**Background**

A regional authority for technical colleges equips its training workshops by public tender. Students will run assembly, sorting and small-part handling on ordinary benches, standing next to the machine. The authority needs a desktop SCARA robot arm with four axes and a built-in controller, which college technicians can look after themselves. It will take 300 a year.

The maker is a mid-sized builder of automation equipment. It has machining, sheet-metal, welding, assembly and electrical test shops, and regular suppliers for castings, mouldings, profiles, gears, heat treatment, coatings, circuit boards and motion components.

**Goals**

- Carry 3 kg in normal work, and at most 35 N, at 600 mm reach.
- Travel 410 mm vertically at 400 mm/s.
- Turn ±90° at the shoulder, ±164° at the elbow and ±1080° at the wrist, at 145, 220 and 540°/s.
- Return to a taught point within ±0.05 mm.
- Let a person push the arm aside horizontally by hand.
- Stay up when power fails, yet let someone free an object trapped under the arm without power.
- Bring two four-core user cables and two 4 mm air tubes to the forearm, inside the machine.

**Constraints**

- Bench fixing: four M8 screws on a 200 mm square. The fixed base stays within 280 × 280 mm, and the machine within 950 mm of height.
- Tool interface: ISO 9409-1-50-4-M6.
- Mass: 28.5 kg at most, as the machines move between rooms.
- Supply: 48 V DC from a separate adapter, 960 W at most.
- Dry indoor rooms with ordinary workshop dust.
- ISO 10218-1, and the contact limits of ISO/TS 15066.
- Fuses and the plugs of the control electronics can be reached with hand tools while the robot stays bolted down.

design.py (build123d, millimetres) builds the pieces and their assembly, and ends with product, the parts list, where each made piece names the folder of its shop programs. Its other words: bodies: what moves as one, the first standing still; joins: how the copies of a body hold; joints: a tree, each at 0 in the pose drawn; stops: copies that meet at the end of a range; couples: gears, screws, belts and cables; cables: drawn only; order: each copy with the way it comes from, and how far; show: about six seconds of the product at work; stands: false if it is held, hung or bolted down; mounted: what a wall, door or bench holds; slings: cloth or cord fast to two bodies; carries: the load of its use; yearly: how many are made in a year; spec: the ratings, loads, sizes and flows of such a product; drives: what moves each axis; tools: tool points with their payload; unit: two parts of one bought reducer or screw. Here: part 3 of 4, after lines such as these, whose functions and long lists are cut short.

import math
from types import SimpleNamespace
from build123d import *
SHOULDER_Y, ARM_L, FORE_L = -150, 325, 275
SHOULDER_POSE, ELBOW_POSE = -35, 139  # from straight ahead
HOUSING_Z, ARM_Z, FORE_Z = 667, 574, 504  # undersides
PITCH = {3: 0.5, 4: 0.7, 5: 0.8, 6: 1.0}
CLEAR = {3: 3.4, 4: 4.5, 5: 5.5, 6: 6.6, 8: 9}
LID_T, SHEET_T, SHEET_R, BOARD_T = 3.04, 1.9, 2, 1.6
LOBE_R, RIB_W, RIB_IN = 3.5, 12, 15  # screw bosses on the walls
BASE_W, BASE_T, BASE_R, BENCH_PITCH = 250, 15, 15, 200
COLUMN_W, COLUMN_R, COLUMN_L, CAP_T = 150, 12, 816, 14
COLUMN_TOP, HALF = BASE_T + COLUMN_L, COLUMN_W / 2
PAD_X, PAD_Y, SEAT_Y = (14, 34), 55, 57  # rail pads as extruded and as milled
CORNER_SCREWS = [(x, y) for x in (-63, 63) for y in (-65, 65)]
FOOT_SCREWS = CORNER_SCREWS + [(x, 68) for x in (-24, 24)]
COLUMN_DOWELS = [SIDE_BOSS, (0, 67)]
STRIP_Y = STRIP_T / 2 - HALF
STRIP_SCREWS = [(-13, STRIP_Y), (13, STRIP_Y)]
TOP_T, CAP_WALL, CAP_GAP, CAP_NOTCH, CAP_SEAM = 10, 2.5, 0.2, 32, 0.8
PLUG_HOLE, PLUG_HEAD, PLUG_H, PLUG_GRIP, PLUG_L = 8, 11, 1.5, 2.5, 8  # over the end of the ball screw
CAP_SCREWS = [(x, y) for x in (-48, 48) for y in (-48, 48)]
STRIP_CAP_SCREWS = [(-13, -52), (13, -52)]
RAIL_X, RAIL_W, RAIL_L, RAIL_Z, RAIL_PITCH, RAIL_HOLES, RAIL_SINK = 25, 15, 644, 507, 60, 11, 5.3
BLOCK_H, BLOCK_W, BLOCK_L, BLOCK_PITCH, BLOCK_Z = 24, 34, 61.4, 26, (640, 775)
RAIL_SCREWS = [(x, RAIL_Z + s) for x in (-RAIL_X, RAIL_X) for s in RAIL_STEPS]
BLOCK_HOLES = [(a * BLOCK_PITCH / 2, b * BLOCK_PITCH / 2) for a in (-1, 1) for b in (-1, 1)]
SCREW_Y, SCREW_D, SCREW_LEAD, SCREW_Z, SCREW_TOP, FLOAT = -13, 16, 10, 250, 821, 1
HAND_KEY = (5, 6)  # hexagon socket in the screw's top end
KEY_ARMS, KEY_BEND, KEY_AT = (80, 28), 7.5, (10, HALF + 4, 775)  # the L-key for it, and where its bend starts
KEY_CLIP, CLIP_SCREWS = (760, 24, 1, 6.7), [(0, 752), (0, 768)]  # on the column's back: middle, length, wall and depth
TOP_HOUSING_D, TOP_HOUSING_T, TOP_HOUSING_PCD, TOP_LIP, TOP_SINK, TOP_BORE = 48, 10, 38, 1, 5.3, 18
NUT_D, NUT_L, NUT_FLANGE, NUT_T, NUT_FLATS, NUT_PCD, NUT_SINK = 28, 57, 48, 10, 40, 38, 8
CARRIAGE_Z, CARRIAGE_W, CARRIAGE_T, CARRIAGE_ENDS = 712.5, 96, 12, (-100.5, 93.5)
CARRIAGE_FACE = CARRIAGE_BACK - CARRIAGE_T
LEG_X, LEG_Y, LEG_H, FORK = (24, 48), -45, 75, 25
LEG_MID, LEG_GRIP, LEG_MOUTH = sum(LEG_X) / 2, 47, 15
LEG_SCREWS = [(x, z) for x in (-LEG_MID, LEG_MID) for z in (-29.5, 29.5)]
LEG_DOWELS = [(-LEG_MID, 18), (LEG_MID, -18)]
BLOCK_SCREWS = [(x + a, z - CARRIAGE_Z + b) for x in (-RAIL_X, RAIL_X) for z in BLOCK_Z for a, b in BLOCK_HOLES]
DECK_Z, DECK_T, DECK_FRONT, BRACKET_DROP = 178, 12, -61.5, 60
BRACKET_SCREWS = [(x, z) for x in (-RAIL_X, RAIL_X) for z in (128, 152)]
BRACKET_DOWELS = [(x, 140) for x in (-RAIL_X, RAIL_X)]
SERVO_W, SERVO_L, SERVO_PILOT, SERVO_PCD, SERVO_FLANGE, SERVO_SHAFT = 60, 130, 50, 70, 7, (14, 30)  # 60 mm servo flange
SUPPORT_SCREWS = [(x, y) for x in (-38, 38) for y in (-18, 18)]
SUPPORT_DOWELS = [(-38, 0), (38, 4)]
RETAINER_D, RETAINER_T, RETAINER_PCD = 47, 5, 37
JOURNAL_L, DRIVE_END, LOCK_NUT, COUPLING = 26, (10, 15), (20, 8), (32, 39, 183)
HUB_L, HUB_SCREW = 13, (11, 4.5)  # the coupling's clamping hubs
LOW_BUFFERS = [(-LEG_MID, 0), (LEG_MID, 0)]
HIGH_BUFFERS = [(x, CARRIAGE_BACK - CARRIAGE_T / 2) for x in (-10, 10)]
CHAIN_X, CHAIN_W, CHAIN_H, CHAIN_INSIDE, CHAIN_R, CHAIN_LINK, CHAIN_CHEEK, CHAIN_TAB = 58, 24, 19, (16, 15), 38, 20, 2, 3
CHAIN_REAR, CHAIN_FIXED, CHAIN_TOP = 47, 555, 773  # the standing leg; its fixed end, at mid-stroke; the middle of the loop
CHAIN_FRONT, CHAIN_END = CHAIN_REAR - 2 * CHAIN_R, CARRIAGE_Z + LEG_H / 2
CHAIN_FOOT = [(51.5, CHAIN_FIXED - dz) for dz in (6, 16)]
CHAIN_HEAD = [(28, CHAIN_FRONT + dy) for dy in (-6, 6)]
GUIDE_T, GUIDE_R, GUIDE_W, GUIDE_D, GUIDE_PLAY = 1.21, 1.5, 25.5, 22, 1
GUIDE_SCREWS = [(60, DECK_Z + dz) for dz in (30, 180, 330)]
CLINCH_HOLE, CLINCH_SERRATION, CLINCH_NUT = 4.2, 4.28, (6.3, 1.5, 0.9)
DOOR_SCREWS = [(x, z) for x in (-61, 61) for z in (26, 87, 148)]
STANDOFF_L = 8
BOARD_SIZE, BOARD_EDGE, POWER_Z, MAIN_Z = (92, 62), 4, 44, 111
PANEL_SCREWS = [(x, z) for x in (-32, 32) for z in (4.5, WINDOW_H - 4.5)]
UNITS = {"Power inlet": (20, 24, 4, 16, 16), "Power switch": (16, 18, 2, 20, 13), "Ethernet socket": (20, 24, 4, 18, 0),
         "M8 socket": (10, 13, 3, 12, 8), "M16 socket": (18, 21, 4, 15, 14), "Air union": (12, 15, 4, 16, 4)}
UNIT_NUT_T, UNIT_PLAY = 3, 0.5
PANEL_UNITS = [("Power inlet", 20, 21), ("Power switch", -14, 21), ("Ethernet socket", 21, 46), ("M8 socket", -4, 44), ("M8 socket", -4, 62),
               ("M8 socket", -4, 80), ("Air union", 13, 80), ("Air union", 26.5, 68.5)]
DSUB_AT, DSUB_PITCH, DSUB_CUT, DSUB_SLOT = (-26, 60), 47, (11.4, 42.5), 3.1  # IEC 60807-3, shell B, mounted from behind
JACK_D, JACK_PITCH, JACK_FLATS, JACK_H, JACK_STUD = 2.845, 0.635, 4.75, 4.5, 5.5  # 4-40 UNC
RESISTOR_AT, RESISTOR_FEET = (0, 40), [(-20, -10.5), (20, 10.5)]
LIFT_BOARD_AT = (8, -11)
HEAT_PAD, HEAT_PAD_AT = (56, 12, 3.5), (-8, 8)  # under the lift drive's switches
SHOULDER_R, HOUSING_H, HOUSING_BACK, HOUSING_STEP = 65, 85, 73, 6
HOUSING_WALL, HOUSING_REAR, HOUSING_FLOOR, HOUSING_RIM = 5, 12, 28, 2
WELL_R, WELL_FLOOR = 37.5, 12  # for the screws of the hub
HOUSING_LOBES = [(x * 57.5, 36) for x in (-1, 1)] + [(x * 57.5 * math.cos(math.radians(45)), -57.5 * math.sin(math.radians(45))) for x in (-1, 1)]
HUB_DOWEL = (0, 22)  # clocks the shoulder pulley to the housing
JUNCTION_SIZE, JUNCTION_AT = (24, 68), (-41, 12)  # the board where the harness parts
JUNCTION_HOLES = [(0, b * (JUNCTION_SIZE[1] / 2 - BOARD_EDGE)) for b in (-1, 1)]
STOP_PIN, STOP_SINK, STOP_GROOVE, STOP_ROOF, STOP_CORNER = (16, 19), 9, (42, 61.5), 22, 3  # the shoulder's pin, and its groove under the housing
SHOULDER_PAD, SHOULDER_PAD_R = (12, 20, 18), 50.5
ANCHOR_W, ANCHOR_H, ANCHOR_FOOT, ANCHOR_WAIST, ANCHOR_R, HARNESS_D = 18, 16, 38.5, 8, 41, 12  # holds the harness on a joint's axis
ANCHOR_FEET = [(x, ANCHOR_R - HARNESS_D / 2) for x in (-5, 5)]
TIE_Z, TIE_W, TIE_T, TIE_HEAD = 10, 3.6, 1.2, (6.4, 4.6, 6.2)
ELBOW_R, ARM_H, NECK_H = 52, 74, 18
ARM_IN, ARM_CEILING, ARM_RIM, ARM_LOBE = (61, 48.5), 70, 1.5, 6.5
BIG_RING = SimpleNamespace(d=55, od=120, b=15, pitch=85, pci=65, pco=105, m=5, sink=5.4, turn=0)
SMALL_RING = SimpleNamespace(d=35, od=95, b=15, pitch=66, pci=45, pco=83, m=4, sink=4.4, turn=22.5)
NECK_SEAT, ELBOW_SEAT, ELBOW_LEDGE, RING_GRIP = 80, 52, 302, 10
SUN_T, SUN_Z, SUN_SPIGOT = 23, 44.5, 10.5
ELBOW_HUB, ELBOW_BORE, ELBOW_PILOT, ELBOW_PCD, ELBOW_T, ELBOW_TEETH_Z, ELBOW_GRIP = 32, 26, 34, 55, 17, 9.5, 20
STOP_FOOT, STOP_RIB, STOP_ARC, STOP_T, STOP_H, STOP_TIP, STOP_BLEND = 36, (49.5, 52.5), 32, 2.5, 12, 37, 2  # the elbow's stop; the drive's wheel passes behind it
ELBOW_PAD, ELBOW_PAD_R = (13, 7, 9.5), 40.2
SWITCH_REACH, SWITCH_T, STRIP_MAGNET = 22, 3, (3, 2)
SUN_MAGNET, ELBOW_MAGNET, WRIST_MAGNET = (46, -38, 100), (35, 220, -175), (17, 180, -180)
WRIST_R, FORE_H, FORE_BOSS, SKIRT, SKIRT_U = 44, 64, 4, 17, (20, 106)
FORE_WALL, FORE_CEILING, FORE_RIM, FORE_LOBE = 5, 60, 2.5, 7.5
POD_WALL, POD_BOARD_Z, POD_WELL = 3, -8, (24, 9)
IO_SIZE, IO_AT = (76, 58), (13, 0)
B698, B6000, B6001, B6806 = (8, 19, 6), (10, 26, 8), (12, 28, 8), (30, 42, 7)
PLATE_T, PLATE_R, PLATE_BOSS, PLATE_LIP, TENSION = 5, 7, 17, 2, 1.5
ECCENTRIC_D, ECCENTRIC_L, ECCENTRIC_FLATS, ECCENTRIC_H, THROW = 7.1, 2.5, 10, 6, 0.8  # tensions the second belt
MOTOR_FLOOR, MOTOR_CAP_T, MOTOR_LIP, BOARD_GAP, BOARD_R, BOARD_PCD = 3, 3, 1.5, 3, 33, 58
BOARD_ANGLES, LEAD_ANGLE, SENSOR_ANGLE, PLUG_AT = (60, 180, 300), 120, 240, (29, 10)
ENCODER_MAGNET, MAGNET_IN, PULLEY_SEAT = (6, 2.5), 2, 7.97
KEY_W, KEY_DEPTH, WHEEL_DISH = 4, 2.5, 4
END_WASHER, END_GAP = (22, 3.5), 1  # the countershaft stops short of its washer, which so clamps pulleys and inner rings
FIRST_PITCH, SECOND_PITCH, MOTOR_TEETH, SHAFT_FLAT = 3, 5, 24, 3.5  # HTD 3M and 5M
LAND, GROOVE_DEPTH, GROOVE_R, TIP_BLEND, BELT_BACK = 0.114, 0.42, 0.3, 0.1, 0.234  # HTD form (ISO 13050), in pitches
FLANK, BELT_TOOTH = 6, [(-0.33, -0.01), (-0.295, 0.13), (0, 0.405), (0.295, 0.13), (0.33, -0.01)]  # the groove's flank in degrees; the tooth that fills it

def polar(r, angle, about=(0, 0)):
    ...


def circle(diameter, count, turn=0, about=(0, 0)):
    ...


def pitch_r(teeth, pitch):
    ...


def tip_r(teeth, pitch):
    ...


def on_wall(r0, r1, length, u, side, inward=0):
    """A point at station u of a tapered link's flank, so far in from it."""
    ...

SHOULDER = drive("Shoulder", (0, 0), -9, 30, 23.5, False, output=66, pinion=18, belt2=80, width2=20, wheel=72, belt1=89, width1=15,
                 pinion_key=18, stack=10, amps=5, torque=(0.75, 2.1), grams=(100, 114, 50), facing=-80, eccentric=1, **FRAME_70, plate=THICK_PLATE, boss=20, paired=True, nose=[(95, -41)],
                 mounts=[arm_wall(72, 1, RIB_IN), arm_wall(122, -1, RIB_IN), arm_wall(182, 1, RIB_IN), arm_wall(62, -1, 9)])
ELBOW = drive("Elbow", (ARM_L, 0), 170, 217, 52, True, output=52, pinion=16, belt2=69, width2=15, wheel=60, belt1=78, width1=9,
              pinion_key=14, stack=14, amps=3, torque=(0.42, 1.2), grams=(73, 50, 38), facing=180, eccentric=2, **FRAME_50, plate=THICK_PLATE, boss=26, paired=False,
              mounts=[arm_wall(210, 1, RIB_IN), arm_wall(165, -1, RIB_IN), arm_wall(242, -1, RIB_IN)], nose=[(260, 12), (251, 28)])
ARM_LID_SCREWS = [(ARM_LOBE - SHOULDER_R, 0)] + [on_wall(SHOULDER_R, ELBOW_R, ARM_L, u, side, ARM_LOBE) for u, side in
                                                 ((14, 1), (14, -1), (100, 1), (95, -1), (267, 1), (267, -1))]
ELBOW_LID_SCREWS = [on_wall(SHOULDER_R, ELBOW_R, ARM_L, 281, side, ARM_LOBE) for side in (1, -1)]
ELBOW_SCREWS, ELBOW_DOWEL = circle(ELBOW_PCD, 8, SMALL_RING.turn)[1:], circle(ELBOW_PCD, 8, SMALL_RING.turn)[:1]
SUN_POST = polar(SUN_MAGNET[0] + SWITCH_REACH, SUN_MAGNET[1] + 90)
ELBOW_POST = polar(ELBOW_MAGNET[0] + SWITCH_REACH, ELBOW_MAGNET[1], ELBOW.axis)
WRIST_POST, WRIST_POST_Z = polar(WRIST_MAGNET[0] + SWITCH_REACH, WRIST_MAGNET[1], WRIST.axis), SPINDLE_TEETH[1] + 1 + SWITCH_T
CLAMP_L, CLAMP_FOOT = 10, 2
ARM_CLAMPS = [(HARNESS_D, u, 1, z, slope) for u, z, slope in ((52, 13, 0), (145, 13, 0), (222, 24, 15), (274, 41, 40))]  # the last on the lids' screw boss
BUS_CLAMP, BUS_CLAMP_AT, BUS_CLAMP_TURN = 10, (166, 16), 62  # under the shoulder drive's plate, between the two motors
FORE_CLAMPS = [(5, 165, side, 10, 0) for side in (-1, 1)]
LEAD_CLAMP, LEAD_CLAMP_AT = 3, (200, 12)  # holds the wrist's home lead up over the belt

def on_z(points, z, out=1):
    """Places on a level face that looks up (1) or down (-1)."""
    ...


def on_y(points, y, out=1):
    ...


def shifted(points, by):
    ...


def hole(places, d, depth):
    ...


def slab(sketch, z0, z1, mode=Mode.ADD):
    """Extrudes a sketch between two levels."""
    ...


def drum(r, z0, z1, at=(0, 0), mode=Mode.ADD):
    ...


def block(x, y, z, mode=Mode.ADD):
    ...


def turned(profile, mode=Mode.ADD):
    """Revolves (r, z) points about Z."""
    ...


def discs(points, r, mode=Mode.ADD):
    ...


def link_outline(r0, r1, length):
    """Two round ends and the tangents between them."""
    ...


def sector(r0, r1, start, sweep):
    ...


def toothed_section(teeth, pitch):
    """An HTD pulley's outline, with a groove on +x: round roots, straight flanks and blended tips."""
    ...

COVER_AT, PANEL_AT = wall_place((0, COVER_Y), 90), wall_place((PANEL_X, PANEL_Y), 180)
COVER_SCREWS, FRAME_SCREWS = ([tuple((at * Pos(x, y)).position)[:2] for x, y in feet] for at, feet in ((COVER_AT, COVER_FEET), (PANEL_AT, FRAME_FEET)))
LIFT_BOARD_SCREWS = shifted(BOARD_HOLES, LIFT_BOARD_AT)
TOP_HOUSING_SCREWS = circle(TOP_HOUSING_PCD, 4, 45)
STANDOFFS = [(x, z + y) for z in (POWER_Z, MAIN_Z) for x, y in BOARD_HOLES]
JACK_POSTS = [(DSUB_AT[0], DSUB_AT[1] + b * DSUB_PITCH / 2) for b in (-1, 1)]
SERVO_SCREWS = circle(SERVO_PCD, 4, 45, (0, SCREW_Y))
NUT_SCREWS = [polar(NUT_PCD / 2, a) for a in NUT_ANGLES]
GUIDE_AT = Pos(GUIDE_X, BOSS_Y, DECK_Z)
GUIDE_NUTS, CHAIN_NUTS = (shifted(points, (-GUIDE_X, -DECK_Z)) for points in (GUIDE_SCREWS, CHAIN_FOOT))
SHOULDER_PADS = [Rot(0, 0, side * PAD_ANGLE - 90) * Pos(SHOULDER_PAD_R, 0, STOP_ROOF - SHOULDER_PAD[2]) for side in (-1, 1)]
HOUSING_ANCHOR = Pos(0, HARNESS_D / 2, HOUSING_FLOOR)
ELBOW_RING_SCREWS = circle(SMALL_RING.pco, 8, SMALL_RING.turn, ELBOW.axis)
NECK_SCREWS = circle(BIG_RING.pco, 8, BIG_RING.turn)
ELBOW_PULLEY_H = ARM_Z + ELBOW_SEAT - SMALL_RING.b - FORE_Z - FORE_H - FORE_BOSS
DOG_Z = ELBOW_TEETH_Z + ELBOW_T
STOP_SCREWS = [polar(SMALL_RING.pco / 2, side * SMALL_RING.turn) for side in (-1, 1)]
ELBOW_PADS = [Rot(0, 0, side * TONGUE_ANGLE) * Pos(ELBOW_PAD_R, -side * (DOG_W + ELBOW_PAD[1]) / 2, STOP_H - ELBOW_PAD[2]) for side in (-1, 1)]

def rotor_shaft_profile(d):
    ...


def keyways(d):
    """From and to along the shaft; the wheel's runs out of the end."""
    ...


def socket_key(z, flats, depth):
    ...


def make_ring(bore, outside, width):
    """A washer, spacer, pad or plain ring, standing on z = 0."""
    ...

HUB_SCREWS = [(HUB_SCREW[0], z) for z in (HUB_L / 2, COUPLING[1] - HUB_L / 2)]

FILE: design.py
def make_home_switch():
    """The screw is at the origin, the sensing spot along +x."""
    with BuildPart() as switch:
        block((-4, SWITCH_REACH + 2), (-4, 4), (0, SWITCH_T))
        hole(on_z([(0, 0)], SWITCH_T), CLEAR[3], SWITCH_T)
    return switch.part


def make_round(d, high):
    with BuildPart() as piece:
        drum(d / 2, 0, high)
    return piece.part


def make_bush(bore, outside, length, flange, thick):
    with BuildPart() as bush:
        turned([(bore / 2, -length), (outside / 2, -length), (outside / 2, 0), (flange / 2, 0), (flange / 2, thick), (bore / 2, thick)])
    return bush.part


def make_pad(size):
    with BuildPart() as pad:
        Box(*size, align=(Align.CENTER, Align.CENTER, Align.MIN))
    return pad.part


def make_home_magnet(r, start, sweep):
    """A length of strip, bent into its groove."""
    with BuildPart() as magnet:
        slab(sector(r - STRIP_MAGNET[0] / 2, r + STRIP_MAGNET[0] / 2, start, sweep), 0, STRIP_MAGNET[1])
    return magnet.part


def make_cable_tie():
    """Drawn tight round the anchor's waist and the harness in front of it, with its tail cut off."""
    r, eye = HARNESS_D / 2, Vector(ANCHOR_WAIST / 2, SHEET_T + HARNESS_D / 2)
    touch = polar(r, math.degrees(math.atan2(eye.Y, eye.X) - math.acos(r / eye.length)))
    with BuildPart() as tie:
        with BuildSketch(mode=Mode.PRIVATE) as inside:
            Circle(r)
            Polygon(touch, (eye.X, eye.Y), (-eye.X, eye.Y), (-touch[0], touch[1]), align=None)
        with BuildSketch():
            offset(inside.sketch, amount=TIE_T)
            add(inside.sketch, mode=Mode.SUBTRACT)
        extrude(amount=TIE_W / 2, both=True)
        with Locations((0, eye.Y + TIE_HEAD[1] / 2)):
            Box(*TIE_HEAD)
    return tie.part


def make_cable_clamp(bore):
    """Its foot sticks on z = 0, and the cables run along x. Drawn closed, without its latch"""
    with BuildPart() as clamp:
        block((-CLAMP_L / 2, CLAMP_L / 2), (-bore / 2 - 3, bore / 2 + 3), (0, CLAMP_FOOT - 0.5))
        with BuildSketch(Plane.YZ) as loop:
            discs([(0, CLAMP_FOOT + bore / 2)], bore / 2 + 1)
            discs([(0, CLAMP_FOOT + bore / 2)], bore / 2, Mode.SUBTRACT)
        extrude(amount=CLAMP_L / 4, both=True)
    return clamp.part


def make_key(length):
    with BuildPart() as key:
        with BuildSketch():
            SlotOverall(length, KEY_W)
        extrude(amount=KEY_W)
    return key.part


def make_set_screw():
    with BuildPart() as screw:
        turned([(0, -4), (1.15, -4), (1.5, -3.64), (1.5, 0), (0, 0)])
        socket_key(0, 1.5, 1.5)
    return screw.part


def make_stator(d):
    """The slots are drawn round and closed"""
    with BuildPart() as stack:
        turned([(d.gap_d / 2, 0), (d.od / 2, 0), (d.od / 2, d.stack), (d.gap_d / 2, d.stack)])
        with PolarLocations((d.gap_d + d.od) / 4 - d.rim / 2, 18):
            Cylinder(d.od / 28, 3 * d.stack, mode=Mode.SUBTRACT)
    return stack.part


def make_windings(d):
    inside, outside = d.gap_d / 2 + 0.3, d.od / 2 - d.rim
    with BuildPart() as windings:
        for z in (-d.overhang, d.stack):
            turned([(inside, z), (outside, z), (outside, z + d.overhang), (inside, z + d.overhang)])
        for at in circle((d.gap_d + d.od) / 2 - d.rim, 18):
            drum(d.od / 28 - 0.1, 0, d.stack, at)
    return windings.part


def make_rotor(d):
    return make_ring(d.bore, d.gap_d - 1.2, d.stack - 0.5)


def toothed(teeth, pitch, length, bore, flanges=True):
    """A pulley from z = 0, with a groove on +x."""
    slab(toothed_section(teeth, pitch), 0, length)
    for z in (0, length - 1) * flanges:
        drum(tip_r(teeth, pitch) + 2, z, z + 1)
    hole(on_z([(0, 0)], length), bore, length)


def keyed(length):
    """A nose for the bearing's inner ring, and the keyway."""
    turned([(B6001[0] / 2, -1), (8.2, -1), (8.2, 0), (B6001[0] / 2, 0)])
    block((0, B6001[0] / 2 + 1.7), (-KEY_W / 2, KEY_W / 2), (-1, length), Mode.SUBTRACT)


def make_pinion(d):
    with BuildPart() as pulley:
        toothed(d.pinion, SECOND_PITCH, d.pinion_l, B6001[0])
        keyed(d.pinion_l)
    return pulley.part


def make_wheel(d):
    """Has no flanges, so that the belt slides on; the motor's pulley guides it."""
    with BuildPart() as pulley:
        toothed(d.wheel, FIRST_PITCH, d.wheel_l, B6001[0], flanges=False)
        keyed(d.wheel_l)
        drum(tip_r(d.wheel, FIRST_PITCH) - 5, d.wheel_l - WHEEL_DISH, d.wheel_l, mode=Mode.SUBTRACT)
    return pulley.part


def make_motor_pulley(d):
    with BuildPart() as pulley:
        toothed(MOTOR_TEETH, FIRST_PITCH, d.wheel_l, B698[0])
        hole([Location((13, 0, d.wheel_l / 2), (0, 90, 0))], 3, 13)
    return pulley.part


def mesh(n1, n2, pitch, c, groove):
    """Where the belt's teeth lie, and a groove of the second pulley, if a groove of the first points that way."""
    r1, r2 = pitch_r(n1, pitch), pitch_r(n2, pitch)
    a = math.asin((r1 - r2) / c)
    first = (math.pi / 2 - a - math.radians(groove)) * r1 % pitch
    return first, math.degrees(math.pi / 2 - a - (first - c * math.cos(a)) % pitch / r2)


def make_belt(n1, n2, teeth, pitch, width, c, first):
    """Round the first pulley at the origin and the second on +x."""
    r1, r2 = pitch_r(n1, pitch), pitch_r(n2, pitch)
    a = math.asin((r1 - r2) / c)
    run, wrap = c * math.cos(a), r2 * (math.pi - 2 * a)

    def along(s, h):
        s %= teeth * pitch
        if s < run:
            return (r1 + h) * math.sin(a) + s * math.cos(a), (r1 + h) * math.cos(a) - s * math.sin(a)
        if s < run + wrap:
            return polar(r2 + h, math.degrees(math.pi / 2 - a - (s - run) / r2), (c, 0))
        if s < 2 * run + wrap:
            return c + (r2 + h) * math.sin(a) - (s - run - wrap) * math.cos(a), -(r2 + h) * math.cos(a) - (s - run - wrap) * math.sin(a)
        return polar(r1 + h, math.degrees(a - math.pi / 2 - (s - 2 * run - wrap) / r1))

    def tooth(s):
        """Foot, flank, crown, flank and foot of the tooth at s."""
        at = Vector(along(s, 0))
        inward = Vector(along(s, -1)) - at
        return [at + (Vector(-inward.Y, inward.X) * side + inward * (LAND + depth)) * pitch for side, depth in BELT_TOOTH]

    rows = [tooth(first + k * pitch) for k in range(teeth)]
    with BuildPart() as belt:
        with BuildSketch(mode=Mode.PRIVATE) as inside:
            lands = [Edge.make_line(a, b) for before, row in zip(rows[-1:] + rows, rows) for a, b in ((before[3], before[4]), (before[4], row[0]), row[:2])]
            make_face(lands + [Edge.make_three_point_arc(*row[1:4]) for row in rows])
        with BuildSketch():
            add(link_outline(r1 + BELT_BACK * pitch, r2 + BELT_BACK * pitch, c))
            add(inside.sketch, mode=Mode.SUBTRACT)
        extrude(amount=width / 2, both=True)
    return belt.part


def make_first_belt(d):
    return make_belt(d.wheel, MOTOR_TEETH, d.belt1, FIRST_PITCH, d.width1, d.c1, d.first1)


def make_second_belt(d):
    return make_belt(d.output, d.pinion, d.belt2, SECOND_PITCH, d.width2, d.c2, d.first2)


# ================================================================ where everything goes
PLACES, PIECES, JOINS = {}, {}, []
BODIES = {name: [] for name in ("frame", "carriage", "ball screw", "upper arm", "forearm", "flange")}
WORLD = Location()
HOUSING = Pos(0, SHOULDER_Y, HOUSING_Z)
ARM_TURN = SHOULDER_POSE - 90
ARM = Pos(0, SHOULDER_Y, ARM_Z) * Rot(0, 0, ARM_TURN)
FORE = ARM * Pos(ARM_L, 0, FORE_Z - ARM_Z) * Rot(0, 0, ELBOW_POSE)
TOOL = FORE * Pos(FORE_L, 0, 0)
CARRIAGE, SCREW, TOP = Pos(0, 0, CARRIAGE_Z), Pos(0, SCREW_Y, SCREW_Z), Pos(0, 0, COLUMN_TOP)
UP, DOWN, FRONT, BACK = [0, 0, 1], [0, 0, -1], [0, -1, 0], [0, 1, 0]
FLIP = Rot(180, 0, 0)


def put(name, body, frame, places=(WORLD,)):
    """Books copies of a piece on a body, and gives their names."""
    first = len(PLACES.setdefault(name, [])) + 1
    PLACES[name] += [frame * at for at in places]
    names = [f"{name}-{first + k}" for k in range(len(places))]
    BODIES.setdefault(body, []).extend(names)
    return names


def made(name, material, finish, body, frame, places=(WORLD,)):
    PIECES[name] = {"folder": name.lower().replace(" ", "_"), "material": material, "finish": finish}
    return put(name, body, frame, places)


def bought(name, what, body, frame, places=(WORLD,), **more):
    PIECES[name] = {"bought": what, **more}
    return put(name, body, frame, places)


def step(copies, way, travel=40):
    return {"put": copies, "from": [round(v, 6) for v in way], "travel": travel}


def group(name, *steps):
    return {"group": name, "steps": list(steps)}


def belt_on(belt):
    return {"put": belt, "in_place": "wound"}  # endless: hung slack on its flanged pulley, and slid sideways onto the plain one


def way_of(frame, local=(0, 0, 1)):
    return list((frame * Pos(*local)).position - frame.position)


def point(frame, *local):
    return [round(v, 3) for v in (frame * Pos(*local)).position]


def join(first, second, how):
    JOINS.extend([a, b, how] for a, b in zip(first, second * (len(first) // len(second))))


def screws(standard, m, length, body, frame, places, finish="stainless steel", way_in=5, lock=False):
    """The step that drives a set of screws in."""
    kind = {"ISO4762": "Cap screw", "ISO7380": "Button screw", "ISO10642": "Countersunk screw"}[standard]
    names = bought(f"{kind} M{m}x{length}" + ", thread lock" * lock, f"{standard} M{m}x{length}", body, frame, places, finish=finish)
    return step(names, way_of(frame * places[0]), length + way_in)


def dowels(d, length, body, frame, places, into):
    names = bought(f"Dowel {d}x{length}", f"ISO2338 {d}x{length}", body, frame, places)
    join(names, into, "press")
    return step(names, way_of(frame * places[0]), length + 5)


def diamond_pin(body, frame, place, other, into):
    """Clocks a piece about the dowel or pilot at the other place."""
    toward = (place.inverse() * other).position
    pin = bought("Diamond pin", "diamond dowel pin 5 m6 x 16, hardened and ground", body, frame, [place * Rot(0, 0, math.degrees(math.atan2(toward.Y, toward.X)))], material="hardened steel", finish="ground steel")
    join(pin, into, "press")
    return step(pin, way_of(frame * place), 21)


def pin_pair(body, frame, places, into):
    """A round dowel and a diamond pin, which locate without binding."""
    return [dowels(5, 16, body, frame, places[:1], into), diamond_pin(body, frame, places[1], places[0], into)]


def threads(male, m, pitch, points, z0, z1):
    return [{"male": male, "d": m, "pitch": pitch, "from": [x, y, z0], "to": [x, y, z1]} for x, y in points]


def bearing(name, what, grams, outer_body, inner_body, frame, places):
    data = dict(material="bearing steel", finish="ground steel")
    outer = bought(f"{name} outer ring", what, outer_body, frame, places, **({} if what.startswith("BEARING") else dict(data, grams=0.7 * grams)))
    return outer, bought(f"{name} inner ring", what, inner_body, frame, places, **({} if what.startswith("BEARING") else dict(data, grams=0.3 * grams)))


def roller_bearing(name, ring, grams, outer_body, outer_at, inner_body, inner_at):
    what = f"bolted crossed roller bearing {ring.d} x {ring.od} x {ring.b}"
    data = dict(material="bearing steel", finish="ground steel")
    return (bought(f"{name} bearing outer ring", what, outer_body, outer_at, grams=grams[0], **data)
            + bought(f"{name} bearing inner ring", what, inner_body, inner_at, grams=grams[1], threads=threads(False, ring.m, PITCH[ring.m], circle(ring.pci, 8), 0, ring.b), **data))


def home_switch(body, frame):
    return bought("Home switch", f"omnipolar Hall-effect home switch 3 to 24 V, 28 x 8 x {SWITCH_T}", body, frame, material="PBT", finish="black plastic", grams=3)


def home_magnet(axis, body, frame, way, pulley):
    r, _, sweep = {"Shoulder": SUN_MAGNET, "Elbow": ELBOW_MAGNET, "Wrist": WRIST_MAGNET}[axis]
    length = r * math.radians(abs(sweep))
    magnet = bought(f"{axis} home magnet", f"flexible neodymium magnet strip {STRIP_MAGNET[0]} x {STRIP_MAGNET[1]}, one pole a face, {length:.0f} long", body, frame,
                    material="rubber-bonded neodymium", finish="black rubber", grams=round(0.03 * length, 1))
    join(magnet, pulley, "glue")
    return step(magnet, way, 10)


def stop_pads(axis, size, body, frame, places, seat):
    pads = bought(f"{axis} stop pad", "polyurethane buffer pad {} x {} x {}, 95 Shore A".format(*size), body, frame, places, material="polyurethane rubber", finish="#b5651d rubber")
    join(pads, seat, "glue")
    return [step([pad], DOWN, 25) for pad in pads]


def cable_anchor(body, frame, way, screws_at):
    """Steps that fix an anchor, and tie the harness to it."""
    anchor = made("Cable anchor", SHEET, "aluminium", body, frame)
    fixing = screws("ISO4762", 3, 8, body, frame, screws_at)
    tie = bought("Cable tie", f"cable tie {TIE_W} x 140, nylon", body, frame * Pos(0, -HARNESS_D / 2, TIE_Z), material="PA6", finish="black plastic", flexible=True)
    join(tie, anchor, "tie")
    return [step(anchor, way, 65), fixing, {"put": tie, "in_place": "tied"}]


def on_flank(link, ends, length, clamp):
    """A cable clamp's place on the inside of a link's flank: x along the cables, z off the wall."""
    _, u, side, z, slope = clamp
    a, b = (Vector(*on_wall(*ends, length, station, side), z) for station in (u, u + 1))
    along = (b - a).normalized()
    return link * Plane(a, x_dir=along, z_dir=along.cross(Vector(0, 0, side))).location * Rot(0, 0, side * slope)


BOSS_ENDS = [r - ARM_LOBE - LOBE_R for r in (SHOULDER_R, ELBOW_R)]
ARM_CLAMP_AT = [on_flank(ARM, ends, ARM_L, clamp) for ends, clamp in zip([ARM_IN] * 3 + [BOSS_ENDS], ARM_CLAMPS)]
UNDER_PLATE = ARM * Pos(*BUS_CLAMP_AT, SHOULDER.z) * Rot(0, 0, BUS_CLAMP_TURN) * FLIP
UNDER_CEILING = FORE * Pos(*LEAD_CLAMP_AT, FORE_CEILING) * Rot(180, 0, 0)
FORE_CLAMP_AT = [on_flank(FORE, (ELBOW_R - FORE_WALL, WRIST_R - FORE_WALL), FORE_L, clamp) for clamp in FORE_CLAMPS]


def cable_clamp(bore, body, frame, seat):
    clamp = bought(f"Cable clamp {bore}", f"self-adhesive cable clamp, nylon, {bore} mm", body, frame, material="PA6", finish="white plastic")
    join(clamp, seat, "glue")
    return clamp


def flank_clamps(body, clamps, places, link):
    return [{"put": cable_clamp(bore, body, at, link), "path": [[round(v, 4) for v in way_of(at)], [0, 0, -z - 15]]} for (bore, _, _, z, _), at in zip(clamps, places)]


def panel_nut(m, pitch, body, frame, wall, travel):
    nut = bought(f"Panel nut M{m}x{pitch}", f"panel nut M{m}x{pitch}", body, frame * Pos(0, 0, -wall - UNIT_NUT_T), material="brass", finish="nickel", grams=m / 8,
                 threads=threads(False, m, pitch, [(0, 0)], 0, UNIT_NUT_T))
    return step(nut, way_of(frame, (0, 0, -1)), travel)


def panel_unit(name, body, frame, wall):
    """Steps that put a socket through a wall and run its nut on from behind."""
    what, grams, pitch = {"Power inlet": ("push-pull panel socket M20, front mount, 4 pins, 15 A a pin, two pins a pole", 24, 1),
                          "Power switch": ("latching push switch 16 mm, 48 V 2 A", 14, 1),
                          "Ethernet socket": ("RJ45 panel coupler M20, shielded", 16, 1),
                          "M8 socket": ("circular connector M8 A, 4 pins, panel, front mount, 30 V 3 A", 7, 0.75),
                          "M16 socket": ("circular connector M16, 19 pins, panel, front mount, 60 V 3 A", 22, 0.75),
                          "Air union": ("push-in bulkhead union, 4 mm tube, 10 bar", 12, 1)}[name]
    m, back = UNITS[name][0], UNITS[name][3]  # contacts and collets are only indicated
    unit = bought(name, what, body, frame, material="brass", finish="#26262a chrome", grams=grams, threads=threads(True, m, pitch, [(0, 0)], 0, -back))
    return [step(unit, way_of(frame), back + 5), panel_nut(m, pitch, body, frame, wall, back)]


def air_outlet(at):
    """Steps that put an elbow through the forearm's lid from inside, and run its nut on."""
    m, length = UNITS["Air union"][0], LID_T + UNITS["Air union"][2]
    unit = bought("Air outlet", "push-in bulkhead elbow M12x1, 4 mm tube at both ends, 10 bar", "forearm", at, material="brass", finish="nickel", grams=11,
                  threads=threads(True, m, 1, [(0, 0)], 0, -length))
    return [step(unit, UP, length + 5), panel_nut(m, 1, "forearm", at, LID_T, length)]


ALU, SHEET, PROFILE = "aluminium 6061-T6", "aluminium 5052-H32", "aluminium 6063-T6"
STEEL, TOUGH, STAINLESS = "steel C45", "alloy steel 42CrMo4", "stainless steel 303"
SILVER, BLACK, ORANGE = "anodised aluminium", "#1c1c1e anodised aluminium", "#ea5514 anodised aluminium"

def build_drive(d, body, link, output_groove):
    """Books one belt drive; gives the steps that build it aside, and those that tension its second belt and fix it in its link."""
    n, low, sign = d.name, d.name.lower(), -1 if d.flip else 1
    counter, rotor = f"{low} countershaft", f"{low} rotor"
    d.first2, pinion = mesh(d.output, d.pinion, SECOND_PITCH, d.c2, output_groove - d.toward)
    wheel_turn = sign * (pinion + d.toward - d.then)
    d.first1, rotor_turn = mesh(d.wheel, MOTOR_TEETH, FIRST_PITCH, d.c1, wheel_turn)
    d.at = at = link * d.frame
    motor = at * Pos(d.c1, 0, PLATE_T)
    spin, shaft_at, cap_at = motor * Rot(0, 0, rotor_turn), at * Rot(0, 0, wheel_turn), motor * Pos(0, 0, d.height) * Rot(0, 0, d.cap_turn)
    d.board_at = motor * Pos(0, 0, d.height + MOTOR_CAP_T + BOARD_GAP) * Rot(0, 0, d.board_turn)
    up, down = way_of(at), way_of(at, (0, 0, -1))
    kit = f"frameless torque motor {d.od} x {d.stack}, bore {d.bore}, {d.torque[0]} N m, 48 V, {d.amps} A peak"
    size = "Large" if d.lobed else "Small"

    housing = made(f"{n} motor housing", ALU, SILVER, body, motor)
    stack = bought(f"{n} motor stator", kit, body, motor * Pos(0, 0, d.stack_z), material="laminated silicon steel", finish="steel", grams=d.grams[0])
    coils = bought(f"{n} motor windings", kit, body, motor * Pos(0, 0, d.stack_z), material="copper, potted", finish="copper", grams=d.grams[1])
    magnets = bought(f"{n} motor rotor", kit, rotor, spin * Pos(0, 0, d.stack_z + 0.5), material="steel ring with neodymium magnets", finish="nickel", grams=d.grams[2])
    shaft = made(f"{n} rotor shaft", STAINLESS, "stainless steel", rotor, spin)
    outer, inner = bearing("Motor bearing", "BEARING 698", 0, body, rotor, motor, [Pos(0, 0, MOTOR_LIP), Pos(0, 0, d.height + MOTOR_LIP - B698[2])])
    cap = made(f"{size} motor cap", ALU, SILVER, body, cap_at)
    bush = bought("Lead bush", "insulating shoulder bush 7 x 8 x 4.5, flange 12, nylon", body, d.board_at * Pos(*polar(d.lead_r, LEAD_ANGLE), -BOARD_GAP), material="PA6", finish="white plastic")
    pole = bought("Encoder magnet", "encoder magnet 6 x 2.5, magnetised across", rotor, spin * Pos(0, 0, rotor_shaft_profile(d)[-1][1] - MAGNET_IN), material="neodymium", finish="nickel", grams=0.5)
    board = made("Drive board", "FR4", "green", body, d.board_at)
    join(stack + magnets + pole + bush, housing + shaft + shaft + cap, "glue")
    join(inner, shaft, "press")
    join(outer[:1], housing, "glue")  # the upper outer ring floats in the cap
    wave = bought("Wave washer", "wave spring washer for a 19 mm bearing, 18.6 x 15.3 x 0.25, free height 2.2, 25 N", body, motor * Pos(0, 0, d.height + MOTOR_LIP),
                  material="spring steel", finish="blackened steel", flexible=True)
    cap_screws = [screws("ISO4762", 3, 8, body, cap_at, on_z(circle(d.pcd, 3), MOTOR_CAP_T))] if d.lobed else []
    board_screws = screws("ISO4762", 3, 8 if d.lobed else 12, body, d.board_at, on_z([polar(BOARD_PCD / 2, a) for a in BOARD_ANGLES], BOARD_T))
    motor_group = group(f"{low} motor", {"put": housing}, step(stack + coils, up),
                        group(f"{low} rotor set", {"put": shaft}, step(magnets, down, 50), step(pole, up, 10), step(outer[:1] + inner[:1], down, 40), step(outer[1:] + inner[1:], up, 15)),
                        step([f"@{low} rotor set"], up, 70), step(wave, up, 10), step(cap, up, 20), step(bush, up, 10), *cap_screws, step(board, up, 20), board_screws)

    plate = made(f"{n} drive plate", ALU, SILVER, body, at)
    middle = PLATE_LIP + B6001[2]
    if d.paired:  # the shaft's end screw closes the inner rings, which preloads the pair
        outer, inner = bearing("Paired bearing", "sealed angular contact ball bearing 7001, 12 x 28 x 8, 30 degrees, matched back to back, preloaded, 5.4 kN", 22, body, counter, at,
                               [Pos(0, 0, PLATE_LIP), Pos(0, 0, middle)])
    else:  # the upper outer ring floats
        outer, inner = bearing("Countershaft bearing", "BEARING 6001", 0, body, counter, at, [Pos(0, 0, PLATE_LIP), Pos(0, 0, d.boss - B6001[2])])
    spacer = made("Long bearing spacer" if d is ELBOW else "Bearing spacer", STEEL, "blackened steel", counter, at * Pos(0, 0, middle + B6001[2] * d.paired))
    low_spacer = made("Bearing spacer", STEEL, "blackened steel", counter, at)
    stack_up = [step(outer[:1] + inner[:1], up, 30), step(outer[1:] + inner[1:], up, 20)]
    stack_up.insert(2 if d.paired else 1, step(spacer, up, 25))
    lay = made(f"{n} countershaft", STEEL, "blackened steel", counter, shaft_at)
    pulley = dict(material="aluminium 6061", finish="aluminium")
    small = bought(f"{n} pinion", f"timing pulley HTD 5M, {d.pinion} teeth, {d.width2} mm belt, zero-backlash grooves, bore 12, keyway", counter, shaft_at * Pos(0, 0, d.boss + 1), **pulley)
    wheel = bought(f"{size} belt wheel", f"timing pulley HTD 3M, {d.wheel} teeth, {d.width1} mm belt, no flanges, bore 12, keyway", counter, shaft_at * Pos(0, 0, -1) * FLIP, **pulley)
    driver_at = spin * Pos(0, 0, -PLATE_T - 1) * FLIP
    driver = bought(f"{size} motor pulley", f"timing pulley HTD 3M, {MOTOR_TEETH} teeth, {d.width1} mm belt, bore 8, hubless, set screw M3", rotor, driver_at, **pulley,
                    threads=[{"male": False, "d": 3, "pitch": 0.5, "from": [B698[0] / 2, 0, d.wheel_l / 2], "to": [10, 0, d.wheel_l / 2]}])
    join(driver, shaft, "glue")  # retaining compound carries the torque; the set screw places the pulley
    grub = bought("Set screw, thread lock", "ISO4026 M3x4", rotor, driver_at * Location((SHAFT_FLAT + 4, 0, d.wheel_l / 2), (0, 90, 0)))
    key_ends = [b - play for (_, b), play in zip(keyways(d), (0, END_GAP / 2))]  # the wheel's key is shut in between spacer and washer
    keys = [bought(f"Key {length}", f"parallel key DIN6885 A 4 x 4 x {length}", counter, shaft_at * Location((B6001[0] / 2 - KEY_DEPTH, 0, b - length / 2), (0, 90, 0)),
                   material=STEEL, finish="steel") for length, b in zip((d.pinion_key, d.wheel_key), key_ends)]
    washer_at = at * Pos(0, 0, WHEEL_DISH - d.wheel_l - 1) * FLIP
    washer = bought("Shaft washer", "countersunk shaft-end washer for M5, {} x {}".format(*END_WASHER), counter, washer_at, material="steel", finish="blackened steel")
    belts = [bought(f"{n} {which} belt", f"timing belt HTD {pitch}M, {width} wide, endless, {teeth * pitch} long, {teeth} teeth", body, place,
                    material="rubber", finish="black rubber")
             for which, pitch, width, teeth, place in (("first", FIRST_PITCH, d.width1, d.belt1, at * Pos(0, 0, -1 - d.wheel_l / 2)),
                                                       ("second", SECOND_PITCH, d.width2, d.belt2, link * Pos(*d.axis, d.z + sign * (d.boss + 1 + d.pinion_l / 2)) * Rot(0, 0, d.toward)))]
    join(inner, lay, "press")
    join(outer if d.paired else outer[:1], plate, "glue")
    side = way_of(shaft_at, (1, 0, 0))
    aside = group(f"{low} drive", {"put": plate}, *stack_up,
                  group(f"{low} countershaft set", {"put": lay}, step(keys[0], side, 10), step(small, down, 70)), step([f"@{low} countershaft set"], up, 50),
                  step(low_spacer, down, 25), step(keys[1], side, 10), step(wheel, down, 25), step(washer, down, 10), screws("ISO10642", 5, 12, counter, washer_at, [Pos(0, 0, END_WASHER[1])], lock=True),
                  motor_group, step([f"@{low} motor"], up, 60), screws("ISO7380", 3, 10, body, at, on_z(circle(d.pcd, 3, 0, (d.c1, 0)), 0, -1), lock=True),
                  step(driver, down, 25), step(grub, way_of(driver_at, (1, 0, 0)), 12), belt_on(belts[0]), belt_on(belts[1]))
    under, length = d.z - d.plate * d.flip, 16 if d.plate == PLATE_T else 20
    plain = [mount for k, mount in enumerate(d.mounts) if k != d.eccentric]
    washers = bought("Washer M4", "ISO7089 M4", body, link, on_z(plain, under, -1))
    eccentric_at = link * on_z([d.mounts[d.eccentric]], under, -1)[0] * Rot(0, 0, 90 - d.toward)
    eccentric = bought("Belt eccentric", f"eccentric spacer for M4, hexagon {ECCENTRIC_FLATS} x {ECCENTRIC_H}, collar {ECCENTRIC_D}, throw {THROW}", body, eccentric_at,
                       material="stainless steel", finish="stainless steel")
    d.parts = SimpleNamespace(stator=stack[0], rotor=magnets[0], pinion=small[0], wheel=wheel[0], driver=driver[0], belts=[b[0] for b in belts])
    d.body = body
    return aside, [step(washers + eccentric, DOWN, 10), screws("ISO4762", 4, 5 * round(length / 5 + 1), body, eccentric_at, [Pos(0, 0, ECCENTRIC_H)], lock=True),
                   screws("ISO4762", 4, length, body, link, on_z(plain, under - 0.8, -1), lock=True)]


def arm_drive(d, output_groove):
    aside, fixing = build_drive(d, "upper arm", ARM, output_groove)
    return [aside, step([f"@{d.name.lower()} drive"], DOWN, 90), *fixing]


def chain_steps():
    guide = made("Chain guide", SHEET, "aluminium", "frame", GUIDE_AT)
    inside, behind = (bought("Clinch nut", "self-clinching nut M3 for 1 mm sheet", "frame", GUIDE_AT, places, material="steel", finish="zinc steel",
                             threads=threads(False, 3, PITCH[3], [(0, 0)], -CLINCH_NUT[2], CLINCH_NUT[1])) for places in (on_y(GUIDE_NUTS, -GUIDE_T, -1), on_y(CHAIN_NUTS, 0)))
    join(inside + behind, guide, "press")
    chain = bought("Drag chain", "drag chain {} x {} inside, {} x {} outside, bend radius {}, with end brackets and their tie combs".format(*CHAIN_INSIDE, CHAIN_W, CHAIN_H, CHAIN_R),
                   "frame", WORLD, material="PA6-GF30", finish="black plastic", grams=130)
    return [group("chain", {"put": guide}, {"put": inside, "path": [[0, -3, 0], [25, 0, 0]]}, step(behind, BACK, 5), step(chain, [1, 0, 0], 50),
                  screws("ISO7380", 3, 6, "frame", WORLD, on_y(CHAIN_FOOT, CHAIN_REAR + CHAIN_INSIDE[1] / 2, -1))),
            step(["@chain"], UP, 670), screws("ISO7380", 3, 20, "frame", WORLD, on_y(GUIDE_SCREWS, HALF)),
            screws("ISO4762", 3, 10, "carriage", WORLD, on_z(CHAIN_HEAD, CHAIN_END + CHAIN_TAB))]


def column_steps():
    column = made("Column", PROFILE, SILVER, "frame", Pos(0, 0, BASE_T))
    guide = f"profile rail and carriage {RAIL_W}, low profile, {RAIL_L} long, 11.4 kN"
    on_seat = lambda x, z: Plane((x, SEAT_Y, z), x_dir=UP, z_dir=FRONT).location
    rails = bought("Profile rail", guide, "frame", WORLD, [on_seat(x, RAIL_Z) for x in (-RAIL_X, RAIL_X)], material="bearing steel", finish="ground steel", grams=934)
    blocks = bought("Rail block", guide, "carriage", WORLD, [on_seat(x, z) for z in BLOCK_Z for x in (-RAIL_X, RAIL_X)], material="bearing steel", finish="ground steel", grams=180,
                    threads=threads(False, 4, PITCH[4], BLOCK_HOLES, BLOCK_H, BLOCK_H - 5))
    return [{"put": column}, step(rails, FRONT, 150), screws("ISO4762", 4, 16, "frame", WORLD, on_y(RAIL_SCREWS, SEAT_Y - RAIL_W + RAIL_SINK, -1)),
            step(blocks[:2], UP, 240), step(blocks[2:], UP, 100)]


def lift_steps():
    deck, support_at = Pos(0, 0, DECK_Z), Pos(0, SCREW_Y, DECK_Z)
    carriage = made("Carriage", ALU, SILVER, "carriage", CARRIAGE)
    housing = made("Shoulder housing", ALU, SILVER, "carriage", HOUSING)
    bushes = [bought("Cable bush", "insulating shoulder bush for a 17 mm hole, bore 15, flange 23, nylon", "carriage", CARRIAGE, on_y([(LEG_MID, 0)], y, out), material="PA6", finish="black plastic")
              for y, out in ((LEG_Y - LEG_MOUTH, 1), (SHOULDER_Y + HOUSING_BACK - HOUSING_REAR, -1))]
    join(bushes[0] + bushes[1], housing, "glue")
    unit = f"ball screw and nut {SCREW_D} x {SCREW_LEAD}, thread {SCREW_TOP - SCREW_Z:.0f} long, hexagon socket {HAND_KEY[0]} in its top end, 10.8 kN"
    screw = bought("Ball screw", unit, "ball screw", SCREW, material="bearing steel", finish="bright steel", grams=875,
                   threads=threads(True, SCREW_D, SCREW_LEAD, [(0, 0)], 0, SCREW_TOP - SCREW_Z) + threads(True, B6001[0], 1, [(0, 0)], -JOURNAL_L, 1 - 2 * B6001[2]))
    nut_at = CARRIAGE * Pos(0, SCREW_Y, LEG_H / 2 - NUT_SINK) * FLIP
    nut = bought("Ball nut", unit, "carriage", nut_at, material="bearing steel", finish="grey steel", grams=241, threads=threads(False, SCREW_D, SCREW_LEAD, [(0, 0)], -NUT_T, NUT_L - NUT_T))
    support = made("Screw support", ALU, BLACK, "frame", support_at)
    outer, inner = bearing("Screw bearing", "angular contact ball bearing 7001, 12 x 28 x 8", 22, "frame", "ball screw", SCREW, [Pos(0, 0, -2 * B6001[2]), Pos(0, 0, -B6001[2])])
    join(inner, screw, "press")  # the retainer clamps the outer rings
    retainer = made("Bearing retainer", ALU, BLACK, "frame", SCREW)
    lock = bought("Lock nut", "self-locking bearing nut M12x1", "ball screw", SCREW * Pos(0, 0, -2 * B6001[2] - LOCK_NUT[1]), material="steel", finish="blackened steel", grams=10,
                  threads=threads(False, B6001[0], 1, [(0, 0)], 0, LOCK_NUT[1]))
    buffers = bought("Lower buffer", "rubber buffer 20 x 25, stud M6", "frame", SCREW, on_z(LOW_BUFFERS, 0), material="rubber", finish="black rubber", grams=16,
                     threads=threads(True, 6, 1, [(0, 0)], 0, -10))
    coupling_at = Pos(0, SCREW_Y, COUPLING[2])
    coupling = bought("Coupling", "clamping disc coupling 32 x 39, bores 14 and 10, 4 N m", "ball screw", coupling_at, material="aluminium 6061", finish="aluminium", grams=60,
                      threads=[{"male": False, "d": 4, "pitch": PITCH[4], "from": [x, 0.6, z], "to": [x, 10, z]} for x, z in HUB_SCREWS])
    bracket = made("Lift bracket", ALU, BLACK, "frame", deck)
    what = "servo motor 60 mm, 400 W 48 V, 1.27 N m, 3000 rpm, with spring-applied brake 1.3 N m 24 V and battery-free multi-turn absolute encoder (RS-485, 5 V)"
    servo_at = support_at * Pos(0, 0, -DECK_T)
    servo = bought("Lift motor", what, "frame", servo_at, material="aluminium, steel and copper", finish="black paint", grams=1500)
    shaft = bought("Lift motor shaft", what, "ball screw", servo_at, material="steel", finish="bright steel", grams=85)
    join(screw + shaft, coupling, "clamp")
    return [group("lift", {"put": carriage}, *pin_pair("carriage", CARRIAGE, on_y(LEG_DOWELS, LEG_Y + 8, -1), carriage),
                  group("housing", {"put": housing}, step(bushes[0], BACK, 30), {"put": bushes[1], "path": [[0, -15, 0], [0, 0, 60]]},
                        *stop_pads("Shoulder", SHOULDER_PAD, "carriage", HOUSING, SHOULDER_PADS, housing)), step(["@housing"], FRONT, 20),
                  screws("ISO4762", 6, 60, "carriage", CARRIAGE, on_y(LEG_SCREWS, LEG_Y + LEG_GRIP)),
                  step(screw + nut, UP, 620),
                  group("screw support", {"put": support}, step(outer[:1] + inner[:1], UP, 25), step(outer[1:] + inner[1:], UP, 15), step(retainer, UP, 10),
                        screws("ISO4762", 4, 12, "frame", SCREW, on_z(circle(RETAINER_PCD, 4, 45), RETAINER_T)), step(buffers, UP, 15),
                        *pin_pair("frame", support_at, on_z(SUPPORT_DOWELS, 8, -1), support)),
                  step(["@screw support"], DOWN, 70), step(lock, DOWN, 30), step(coupling, DOWN, 20), step(bracket, DOWN, 20),
                  screws("ISO4762", 5, 20, "frame", support_at, on_z(SUPPORT_SCREWS, -DECK_T, -1))),
            step(["@lift"], DOWN, 850), *pin_pair("frame", WORLD, on_y(BRACKET_DOWELS, SEAT_Y + 8, -1), ["Column-1"]),
            screws("ISO4762", 5, 20, "frame", WORLD, on_y(BRACKET_SCREWS, SEAT_Y - DECK_T, -1)),
            screws("ISO4762", 4, 16, "carriage", CARRIAGE, on_y(BLOCK_SCREWS, CARRIAGE_FACE, -1), way_in=COLUMN_W),
            # With the carriage run down to the fixed bearings, the nut finds the screw's line, and is tightened there from above
            step(bought("Washer M4", "ISO7089 M4", "carriage", nut_at, on_z(NUT_SCREWS, -NUT_T, -1)), UP, 10),
            screws("ISO4762", 4, 20, "carriage", nut_at, on_z(NUT_SCREWS, -NUT_T - 0.8, -1), lock=True),
            step(servo + shaft, DOWN, 190), screws("ISO4762", 5, 16, "frame", deck, on_z(SERVO_SCREWS, -DECK_T - SERVO_FLANGE, -1)),
            screws("ISO4762", 4, 12, "ball screw", coupling_at, on_y(HUB_SCREWS, -HUB_SCREW[1], -1), way_in=HALF, lock=True)]


DOOR = Plane((-HALF, 0, BASE_T), x_dir=BACK, z_dir=(1, 0, 0)).location  # x along the wall, y up, z inward
POWER_AT, MAIN_AT = (DOOR * Pos(0, z, STANDOFF_L) for z in (POWER_Z, MAIN_Z))
PANEL_FACE = PANEL_AT * Rot(90, 0, 0)  # x along the wall, y up, z outward
LIFT_BOARD = Pos(*LIFT_BOARD_AT, BASE_T + BOARD_GAP)


def board_spacers(body, frame, places):
    return bought("Board spacer", f"aluminium round spacer M3 x {BOARD_GAP}, plain, outside 6", body, frame, places, material="aluminium", finish="aluminium")


def base_steps():
    base = made("Base plate", ALU, SILVER, "frame", WORLD)
    spacers = board_spacers("frame", WORLD, on_z(LIFT_BOARD_SCREWS, BASE_T))
    board = made("Lift board", "FR4", "green", "frame", LIFT_BOARD)
    resistor = bought("Braking resistor", "aluminium-clad resistor 10 ohm 50 W with thermal switch, opens at 100 C", "frame", Pos(*RESISTOR_AT, BASE_T), material="aluminium", finish="#c8a038 anodised aluminium", grams=38)
    door = made("Service door", SHEET, SILVER, "frame", DOOR)
    standoffs = bought("Standoff", f"STANDOFF M3x{STANDOFF_L}", "frame", DOOR, on_z(STANDOFFS, 0))
    join(standoffs, door, "press")
    boards = made("Power board", "FR4", "green", "frame", POWER_AT) + made("Main board", "FR4", "green", "frame", MAIN_AT)
    pad = bought("Heat pad", "self-adhesive thermal gap pad 56 x 12 x 3.5, 3 W/mK", "frame", LIFT_BOARD * Pos(*HEAT_PAD_AT, -BOARD_GAP), material="silicone", finish="grey rubber")
    join(pad, base, "glue")
    frame = made("Panel frame", ALU, BLACK, "frame", PANEL_FACE)
    panel = made("Socket panel", SHEET, BLACK, "frame", PANEL_FACE)
    dsub = bought("IO socket", "high-density D-sub socket 44 pins, shell B, with 4-40 inserts, 3 A", "frame", PANEL_FACE * Pos(*DSUB_AT), material="steel and PBT", finish="black plastic", grams=14,
                  threads=threads(False, JACK_D, JACK_PITCH, [(0, b * DSUB_PITCH / 2) for b in (-1, 1)], 0, -4))
    posts = bought("Jack post", "D-sub jack post 4-40 UNC, male and female, hexagon 4.75 x 4.5", "frame", PANEL_FACE, on_z(JACK_POSTS, SHEET_T), material="brass", finish="nickel",
                   threads=threads(True, JACK_D, JACK_PITCH, [(0, 0)], 0, -JACK_STUD) + threads(False, JACK_D, JACK_PITCH, [(0, 0)], JACK_H, 1))
    cover = made("Front cover", SHEET, "#343434 anodised aluminium", "frame", COVER_AT)
    units = [s for name, x, z in PANEL_UNITS for s in panel_unit(name, "frame", PANEL_FACE * Pos(x, z, SHEET_T), SHEET_T)]
    return [group("base", {"put": base}, *pin_pair("frame", WORLD, on_z(COLUMN_DOWELS, BASE_T - 8), base), step(spacers, UP, 10), step(pad, UP, 10), step(board, UP, 10),
                  screws("ISO4762", 3, 12, "frame", WORLD, on_z(LIFT_BOARD_SCREWS, BASE_T + BOARD_GAP + BOARD_T)),
                  step(resistor, UP, 30), screws("ISO4762", 3, 8, "frame", WORLD, on_z(shifted(RESISTOR_FEET, RESISTOR_AT), BASE_T + 2)),
                  step(frame, UP, 30), screws("ISO4762", 4, 16, "frame", WORLD, on_z(FRAME_SCREWS, 6.5, -1)),
                  step(cover, UP, 20), screws("ISO4762", 4, 8, "frame", WORLD, on_z(COVER_SCREWS, BASE_T + SHEET_T))),
            step(["@base"], DOWN, 180), screws("ISO4762", 6, 20, "frame", WORLD, on_z(FOOT_SCREWS, 6.5, -1)),
            # Panel and door are plugged up in front of their openings, on leads that are long enough for it
            group("panel", {"put": panel}, *units, step(dsub, [-1, 0, 0], 15), step(posts, [1, 0, 0], 10)),
            step(["@panel"], [1, 0, 0], 40), screws("ISO7380", 3, 8, "frame", PANEL_FACE, on_z(PANEL_SCREWS, SHEET_T), "blackened steel"),
            group("door", {"put": door}, step(standoffs, [-1, 0, 0], 12), step(boards, [1, 0, 0], 20), screws("ISO7380", 3, 6, "frame", DOOR, on_z(STANDOFFS, STANDOFF_L + BOARD_T))),
            step(["@door"], [-1, 0, 0], 40), screws("ISO7380", 3, 8, "frame", DOOR, on_z(DOOR_SCREWS, 0, -1))]


def top_steps():
    strip = made("Centre strip", PROFILE, SILVER, "frame", Pos(0, STRIP_Y, BASE_T))
    plate = made("Top plate", ALU, SILVER, "frame", TOP)
    housing_at = TOP * Pos(0, SCREW_Y, -TOP_HOUSING_T)
    housing = made("Top bearing housing", ALU, SILVER, "frame", housing_at)
    outer, inner = bearing("Top bearing", "BEARING 6000", 0, "frame", "ball screw", housing_at, [Pos(0, 0, TOP_LIP)])
    join(outer, housing, "glue")
    clip = bought("Circlip", "shaft circlip DIN 471 10 x 1", "ball screw", Pos(0, SCREW_Y, SCREW_TOP + B6000[2] + 2 * FLOAT), material="spring steel", finish="blackened steel", flexible=True)
    join(clip, ["Ball screw-1"], "snap")
    buffers = bought("Upper buffer", "rubber buffer 15 x 15, stud M4", "frame", TOP, on_z(HIGH_BUFFERS, 0, -1), material="rubber", finish="black rubber", grams=6,
                     threads=threads(True, 4, PITCH[4], [(0, 0)], 0, -8))
    cap, strip_cap = made("Cap", ALU, ORANGE, "frame", TOP * Pos(0, 0, CAP_GAP)), made("Strip cap", ALU, ORANGE, "frame", TOP * Pos(0, -HALF))
    plug = bought("Hole plug", f"snap-in hole plug for {PLUG_HOLE} mm, flat head with pull tab, nylon", "frame", TOP * Pos(0, SCREW_Y, CAP_T - PLUG_H), material="PA6", finish="#ea5514 plastic", flexible=True)
    join(plug, cap, "snap")
    holder = bought("Key clip", "screw-on snap clip for a 5 mm hexagon key, nylon", "frame", WORLD, on_y([(0, KEY_CLIP[0])], HALF), material="PA6", finish="#ea5514 plastic", flexible=True)
    key = bought("Hand key", "hexagon L-key {} mm, {} x {}".format(HAND_KEY[0], *KEY_ARMS), "frame", Pos(*KEY_AT) * Rot(0, 0, 90), material="steel", finish="blackened steel")
    join(key, holder, "snap")
    under_heads = TOP_HOUSING_T + TOP_T - TOP_SINK
    return [step(strip, UP, 830), screws("ISO4762", 4, 16, "frame", WORLD, on_z(STRIP_SCREWS, 6.5, -1)),
            group("top bearing", {"put": housing}, step(outer + inner, UP, 20)), step(["@top bearing"], UP, 25), step(clip, UP, 10),
            group("top", {"put": plate}, step(buffers, DOWN, 15), *pin_pair("frame", TOP, on_z(COLUMN_DOWELS, 8, -1), plate)),
            step(["@top"], UP, 30), screws("ISO4762", 5, 16, "frame", TOP, on_z(CORNER_SCREWS, TOP_T - 5.5)),
            # With the carriage run up to the top, its nut centres the top bearing, whose housing is tightened there
            step(bought("Washer M4", "ISO7089 M4", "frame", housing_at, on_z(TOP_HOUSING_SCREWS, under_heads)), UP, 10),
            screws("ISO4762", 4, 12, "frame", housing_at, on_z(TOP_HOUSING_SCREWS, under_heads + 0.8), lock=True), step(cap, UP, 20), step(plug, UP, 15),
            group("strip cap", {"put": strip_cap}, dowels(5, 16, "frame", TOP, on_z([(0, STRIP_Y)], 8, -1), strip_cap)), step(["@strip cap"], UP, 25),
            screws("ISO10642", 3, 10, "frame", TOP, on_z(CAP_SCREWS + STRIP_CAP_SCREWS, CAP_T)),
            step(holder, BACK, 20), screws("ISO7380", 3, 6, "frame", WORLD, on_y(CLIP_SCREWS, HALF + KEY_CLIP[2])), step(key, BACK, 20)]


SHOULDER_HOME = ARM * Pos(*SUN_POST, SUN_Z - 1 - SWITCH_T) * Rot(0, 0, SUN_MAGNET[1] - 90)
ELBOW_HOME, WRIST_HOME = ARM * Pos(*ELBOW_POST, LID_T) * Rot(0, 0, ELBOW_MAGNET[1] + 180), FORE * Pos(*WRIST_POST, WRIST_POST_Z - SWITCH_T)
JUNCTION = HOUSING * Pos(*JUNCTION_AT, HOUSING_FLOOR + BOARD_GAP)


def upper_arm_steps():
    body = "upper arm"
    arm = made("Upper arm", ALU, SILVER, body, ARM)
    sun_at, ring_at = Pos(0, SHOULDER_Y, ARM_Z + SUN_Z), Pos(0, SHOULDER_Y, ARM_Z + NECK_SEAT)
    big = roller_bearing("Shoulder", BIG_RING, (631, 369), body, ARM * Pos(0, 0, NECK_SEAT), "carriage", ring_at)
    sun = made("Shoulder pulley", ALU, SILVER, "carriage", sun_at)
    hub_at, seat = FORE * Pos(0, 0, FORE_H + FORE_BOSS), ARM * Pos(ARM_L, 0, ELBOW_SEAT) * FLIP
    small = roller_bearing("Elbow", SMALL_RING, (371, 249), body, seat, "forearm", hub_at * Pos(0, 0, ELBOW_PULLEY_H))
    hub = made("Elbow pulley", ALU, SILVER, "forearm", hub_at)
    post_at, stop_at = ARM * Pos(*NECK_SCREWS[0], NECK_SEAT + BIG_RING.b), ARM * Pos(ARM_L, 0, ELBOW_SEAT - SMALL_RING.b) * Rot(0, 180, 0)
    post, stop = made("Shoulder stop", TOUGH, "blackened steel", body, post_at), made("Elbow stop", TOUGH, "blackened steel", body, stop_at)
    dog = made("Elbow dog", TOUGH, "blackened steel", "forearm", hub_at * Pos(0, 0, DOG_Z))
    pin = diamond_pin("carriage", ring_at, Pos(*HUB_DOWEL, SUN_SPIGOT - 8), Pos(0, 0, 0), sun)
    return [group(body, {"put": arm}, step(big, UP, 25), screws("ISO4762", 5, 20, body, ARM, on_z(NECK_SCREWS[1:], NECK_SEAT + BIG_RING.b - BIG_RING.sink)),
                  step(post, UP, 10), screws("ISO4762", 5, 35, body, post_at, [Pos(0, 0, STOP_PIN[1] - STOP_SINK)], "blackened steel", lock=True),
                  group("shoulder pulley", {"put": sun}, pin, home_magnet("Shoulder", "carriage", sun_at, DOWN, sun)),
                  step(["@shoulder pulley"], DOWN, 100), screws("ISO4762", 5, 16, "carriage", ring_at, on_z(circle(BIG_RING.pci, 8), -RING_GRIP, -1)),
                  step(small, DOWN, 60), screws("ISO4762", 4, 20, body, ARM, on_z(ELBOW_RING_SCREWS[:3] + ELBOW_RING_SCREWS[5:], ELBOW_SEAT - SMALL_RING.b + SMALL_RING.sink, -1)),
                  group("elbow stop", {"put": stop}, *stop_pads("Elbow", ELBOW_PAD, body, stop_at, ELBOW_PADS, stop)), step(["@elbow stop"], DOWN, 50),
                  screws("ISO10642", 4, 25, body, stop_at, on_z(STOP_SCREWS, STOP_T), "blackened steel", lock=True),
                  group("elbow pulley", {"put": hub}, dowels(4, 12, "forearm", hub_at, on_z(ELBOW_DOWEL, 8, -1), hub),
                        home_magnet("Elbow", "forearm", hub_at * Pos(0, 0, ELBOW_TEETH_Z), DOWN, hub), step(dog, UP, 25)),
                  step(["@elbow pulley"], DOWN, 60), screws("ISO4762", 4, 30, "forearm", hub_at, on_z(circle(SMALL_RING.pci, 8), ELBOW_PULLEY_H - ELBOW_GRIP, -1)),
                  *arm_drive(SHOULDER, -ARM_TURN), *arm_drive(ELBOW, ELBOW_POSE), step(home_switch(body, SHOULDER_HOME), DOWN, 50), screws("ISO4762", 3, 8, body, SHOULDER_HOME, [FLIP]),
                  *flank_clamps(body, ARM_CLAMPS, ARM_CLAMP_AT, arm), step(cable_clamp(BUS_CLAMP, body, UNDER_PLATE, ["Shoulder drive plate-1"]), DOWN, 30)),
            step([f"@{body}"], DOWN, 40), screws("ISO4762", 5, 16, "carriage", HOUSING, on_z(circle(BIG_RING.pci, 8), WELL_FLOOR)),
            step(board_spacers("carriage", JUNCTION, on_z(JUNCTION_HOLES, -BOARD_GAP)), UP, 70), step(made("Junction board", "FR4", "green", "carriage", JUNCTION), UP, 70),
            screws("ISO4762", 3, 10, "carriage", JUNCTION, on_z(JUNCTION_HOLES, BOARD_T)), *cable_anchor("carriage", HOUSING * HOUSING_ANCHOR, UP, on_z(ANCHOR_FEET, SHEET_T)),
            step(made("Shoulder lid", SHEET, SILVER, "carriage", HOUSING * Pos(0, 0, HOUSING_H - LID_T)), UP, 10), screws("ISO10642", 3, 8, "carriage", HOUSING, on_z(HOUSING_LOBES, HOUSING_H)),
            group("elbow lid", {"put": made("Elbow lid", SHEET, SILVER, body, ARM)}, step(home_switch(body, ELBOW_HOME), UP, 10), screws("ISO7380", 3, 6, body, ELBOW_HOME, [Pos(0, 0, SWITCH_T)])),
            step(["@elbow lid"], DOWN, 30), step(made("Upper arm lid", SHEET, SILVER, body, ARM), DOWN, 20),
            screws("ISO10642", 3, 8, body, ARM, on_z(ARM_LID_SCREWS + ELBOW_LID_SCREWS, 0, -1))]


IO_BOARD = FORE * Pos(*IO_AT, POD_BOARD_Z)
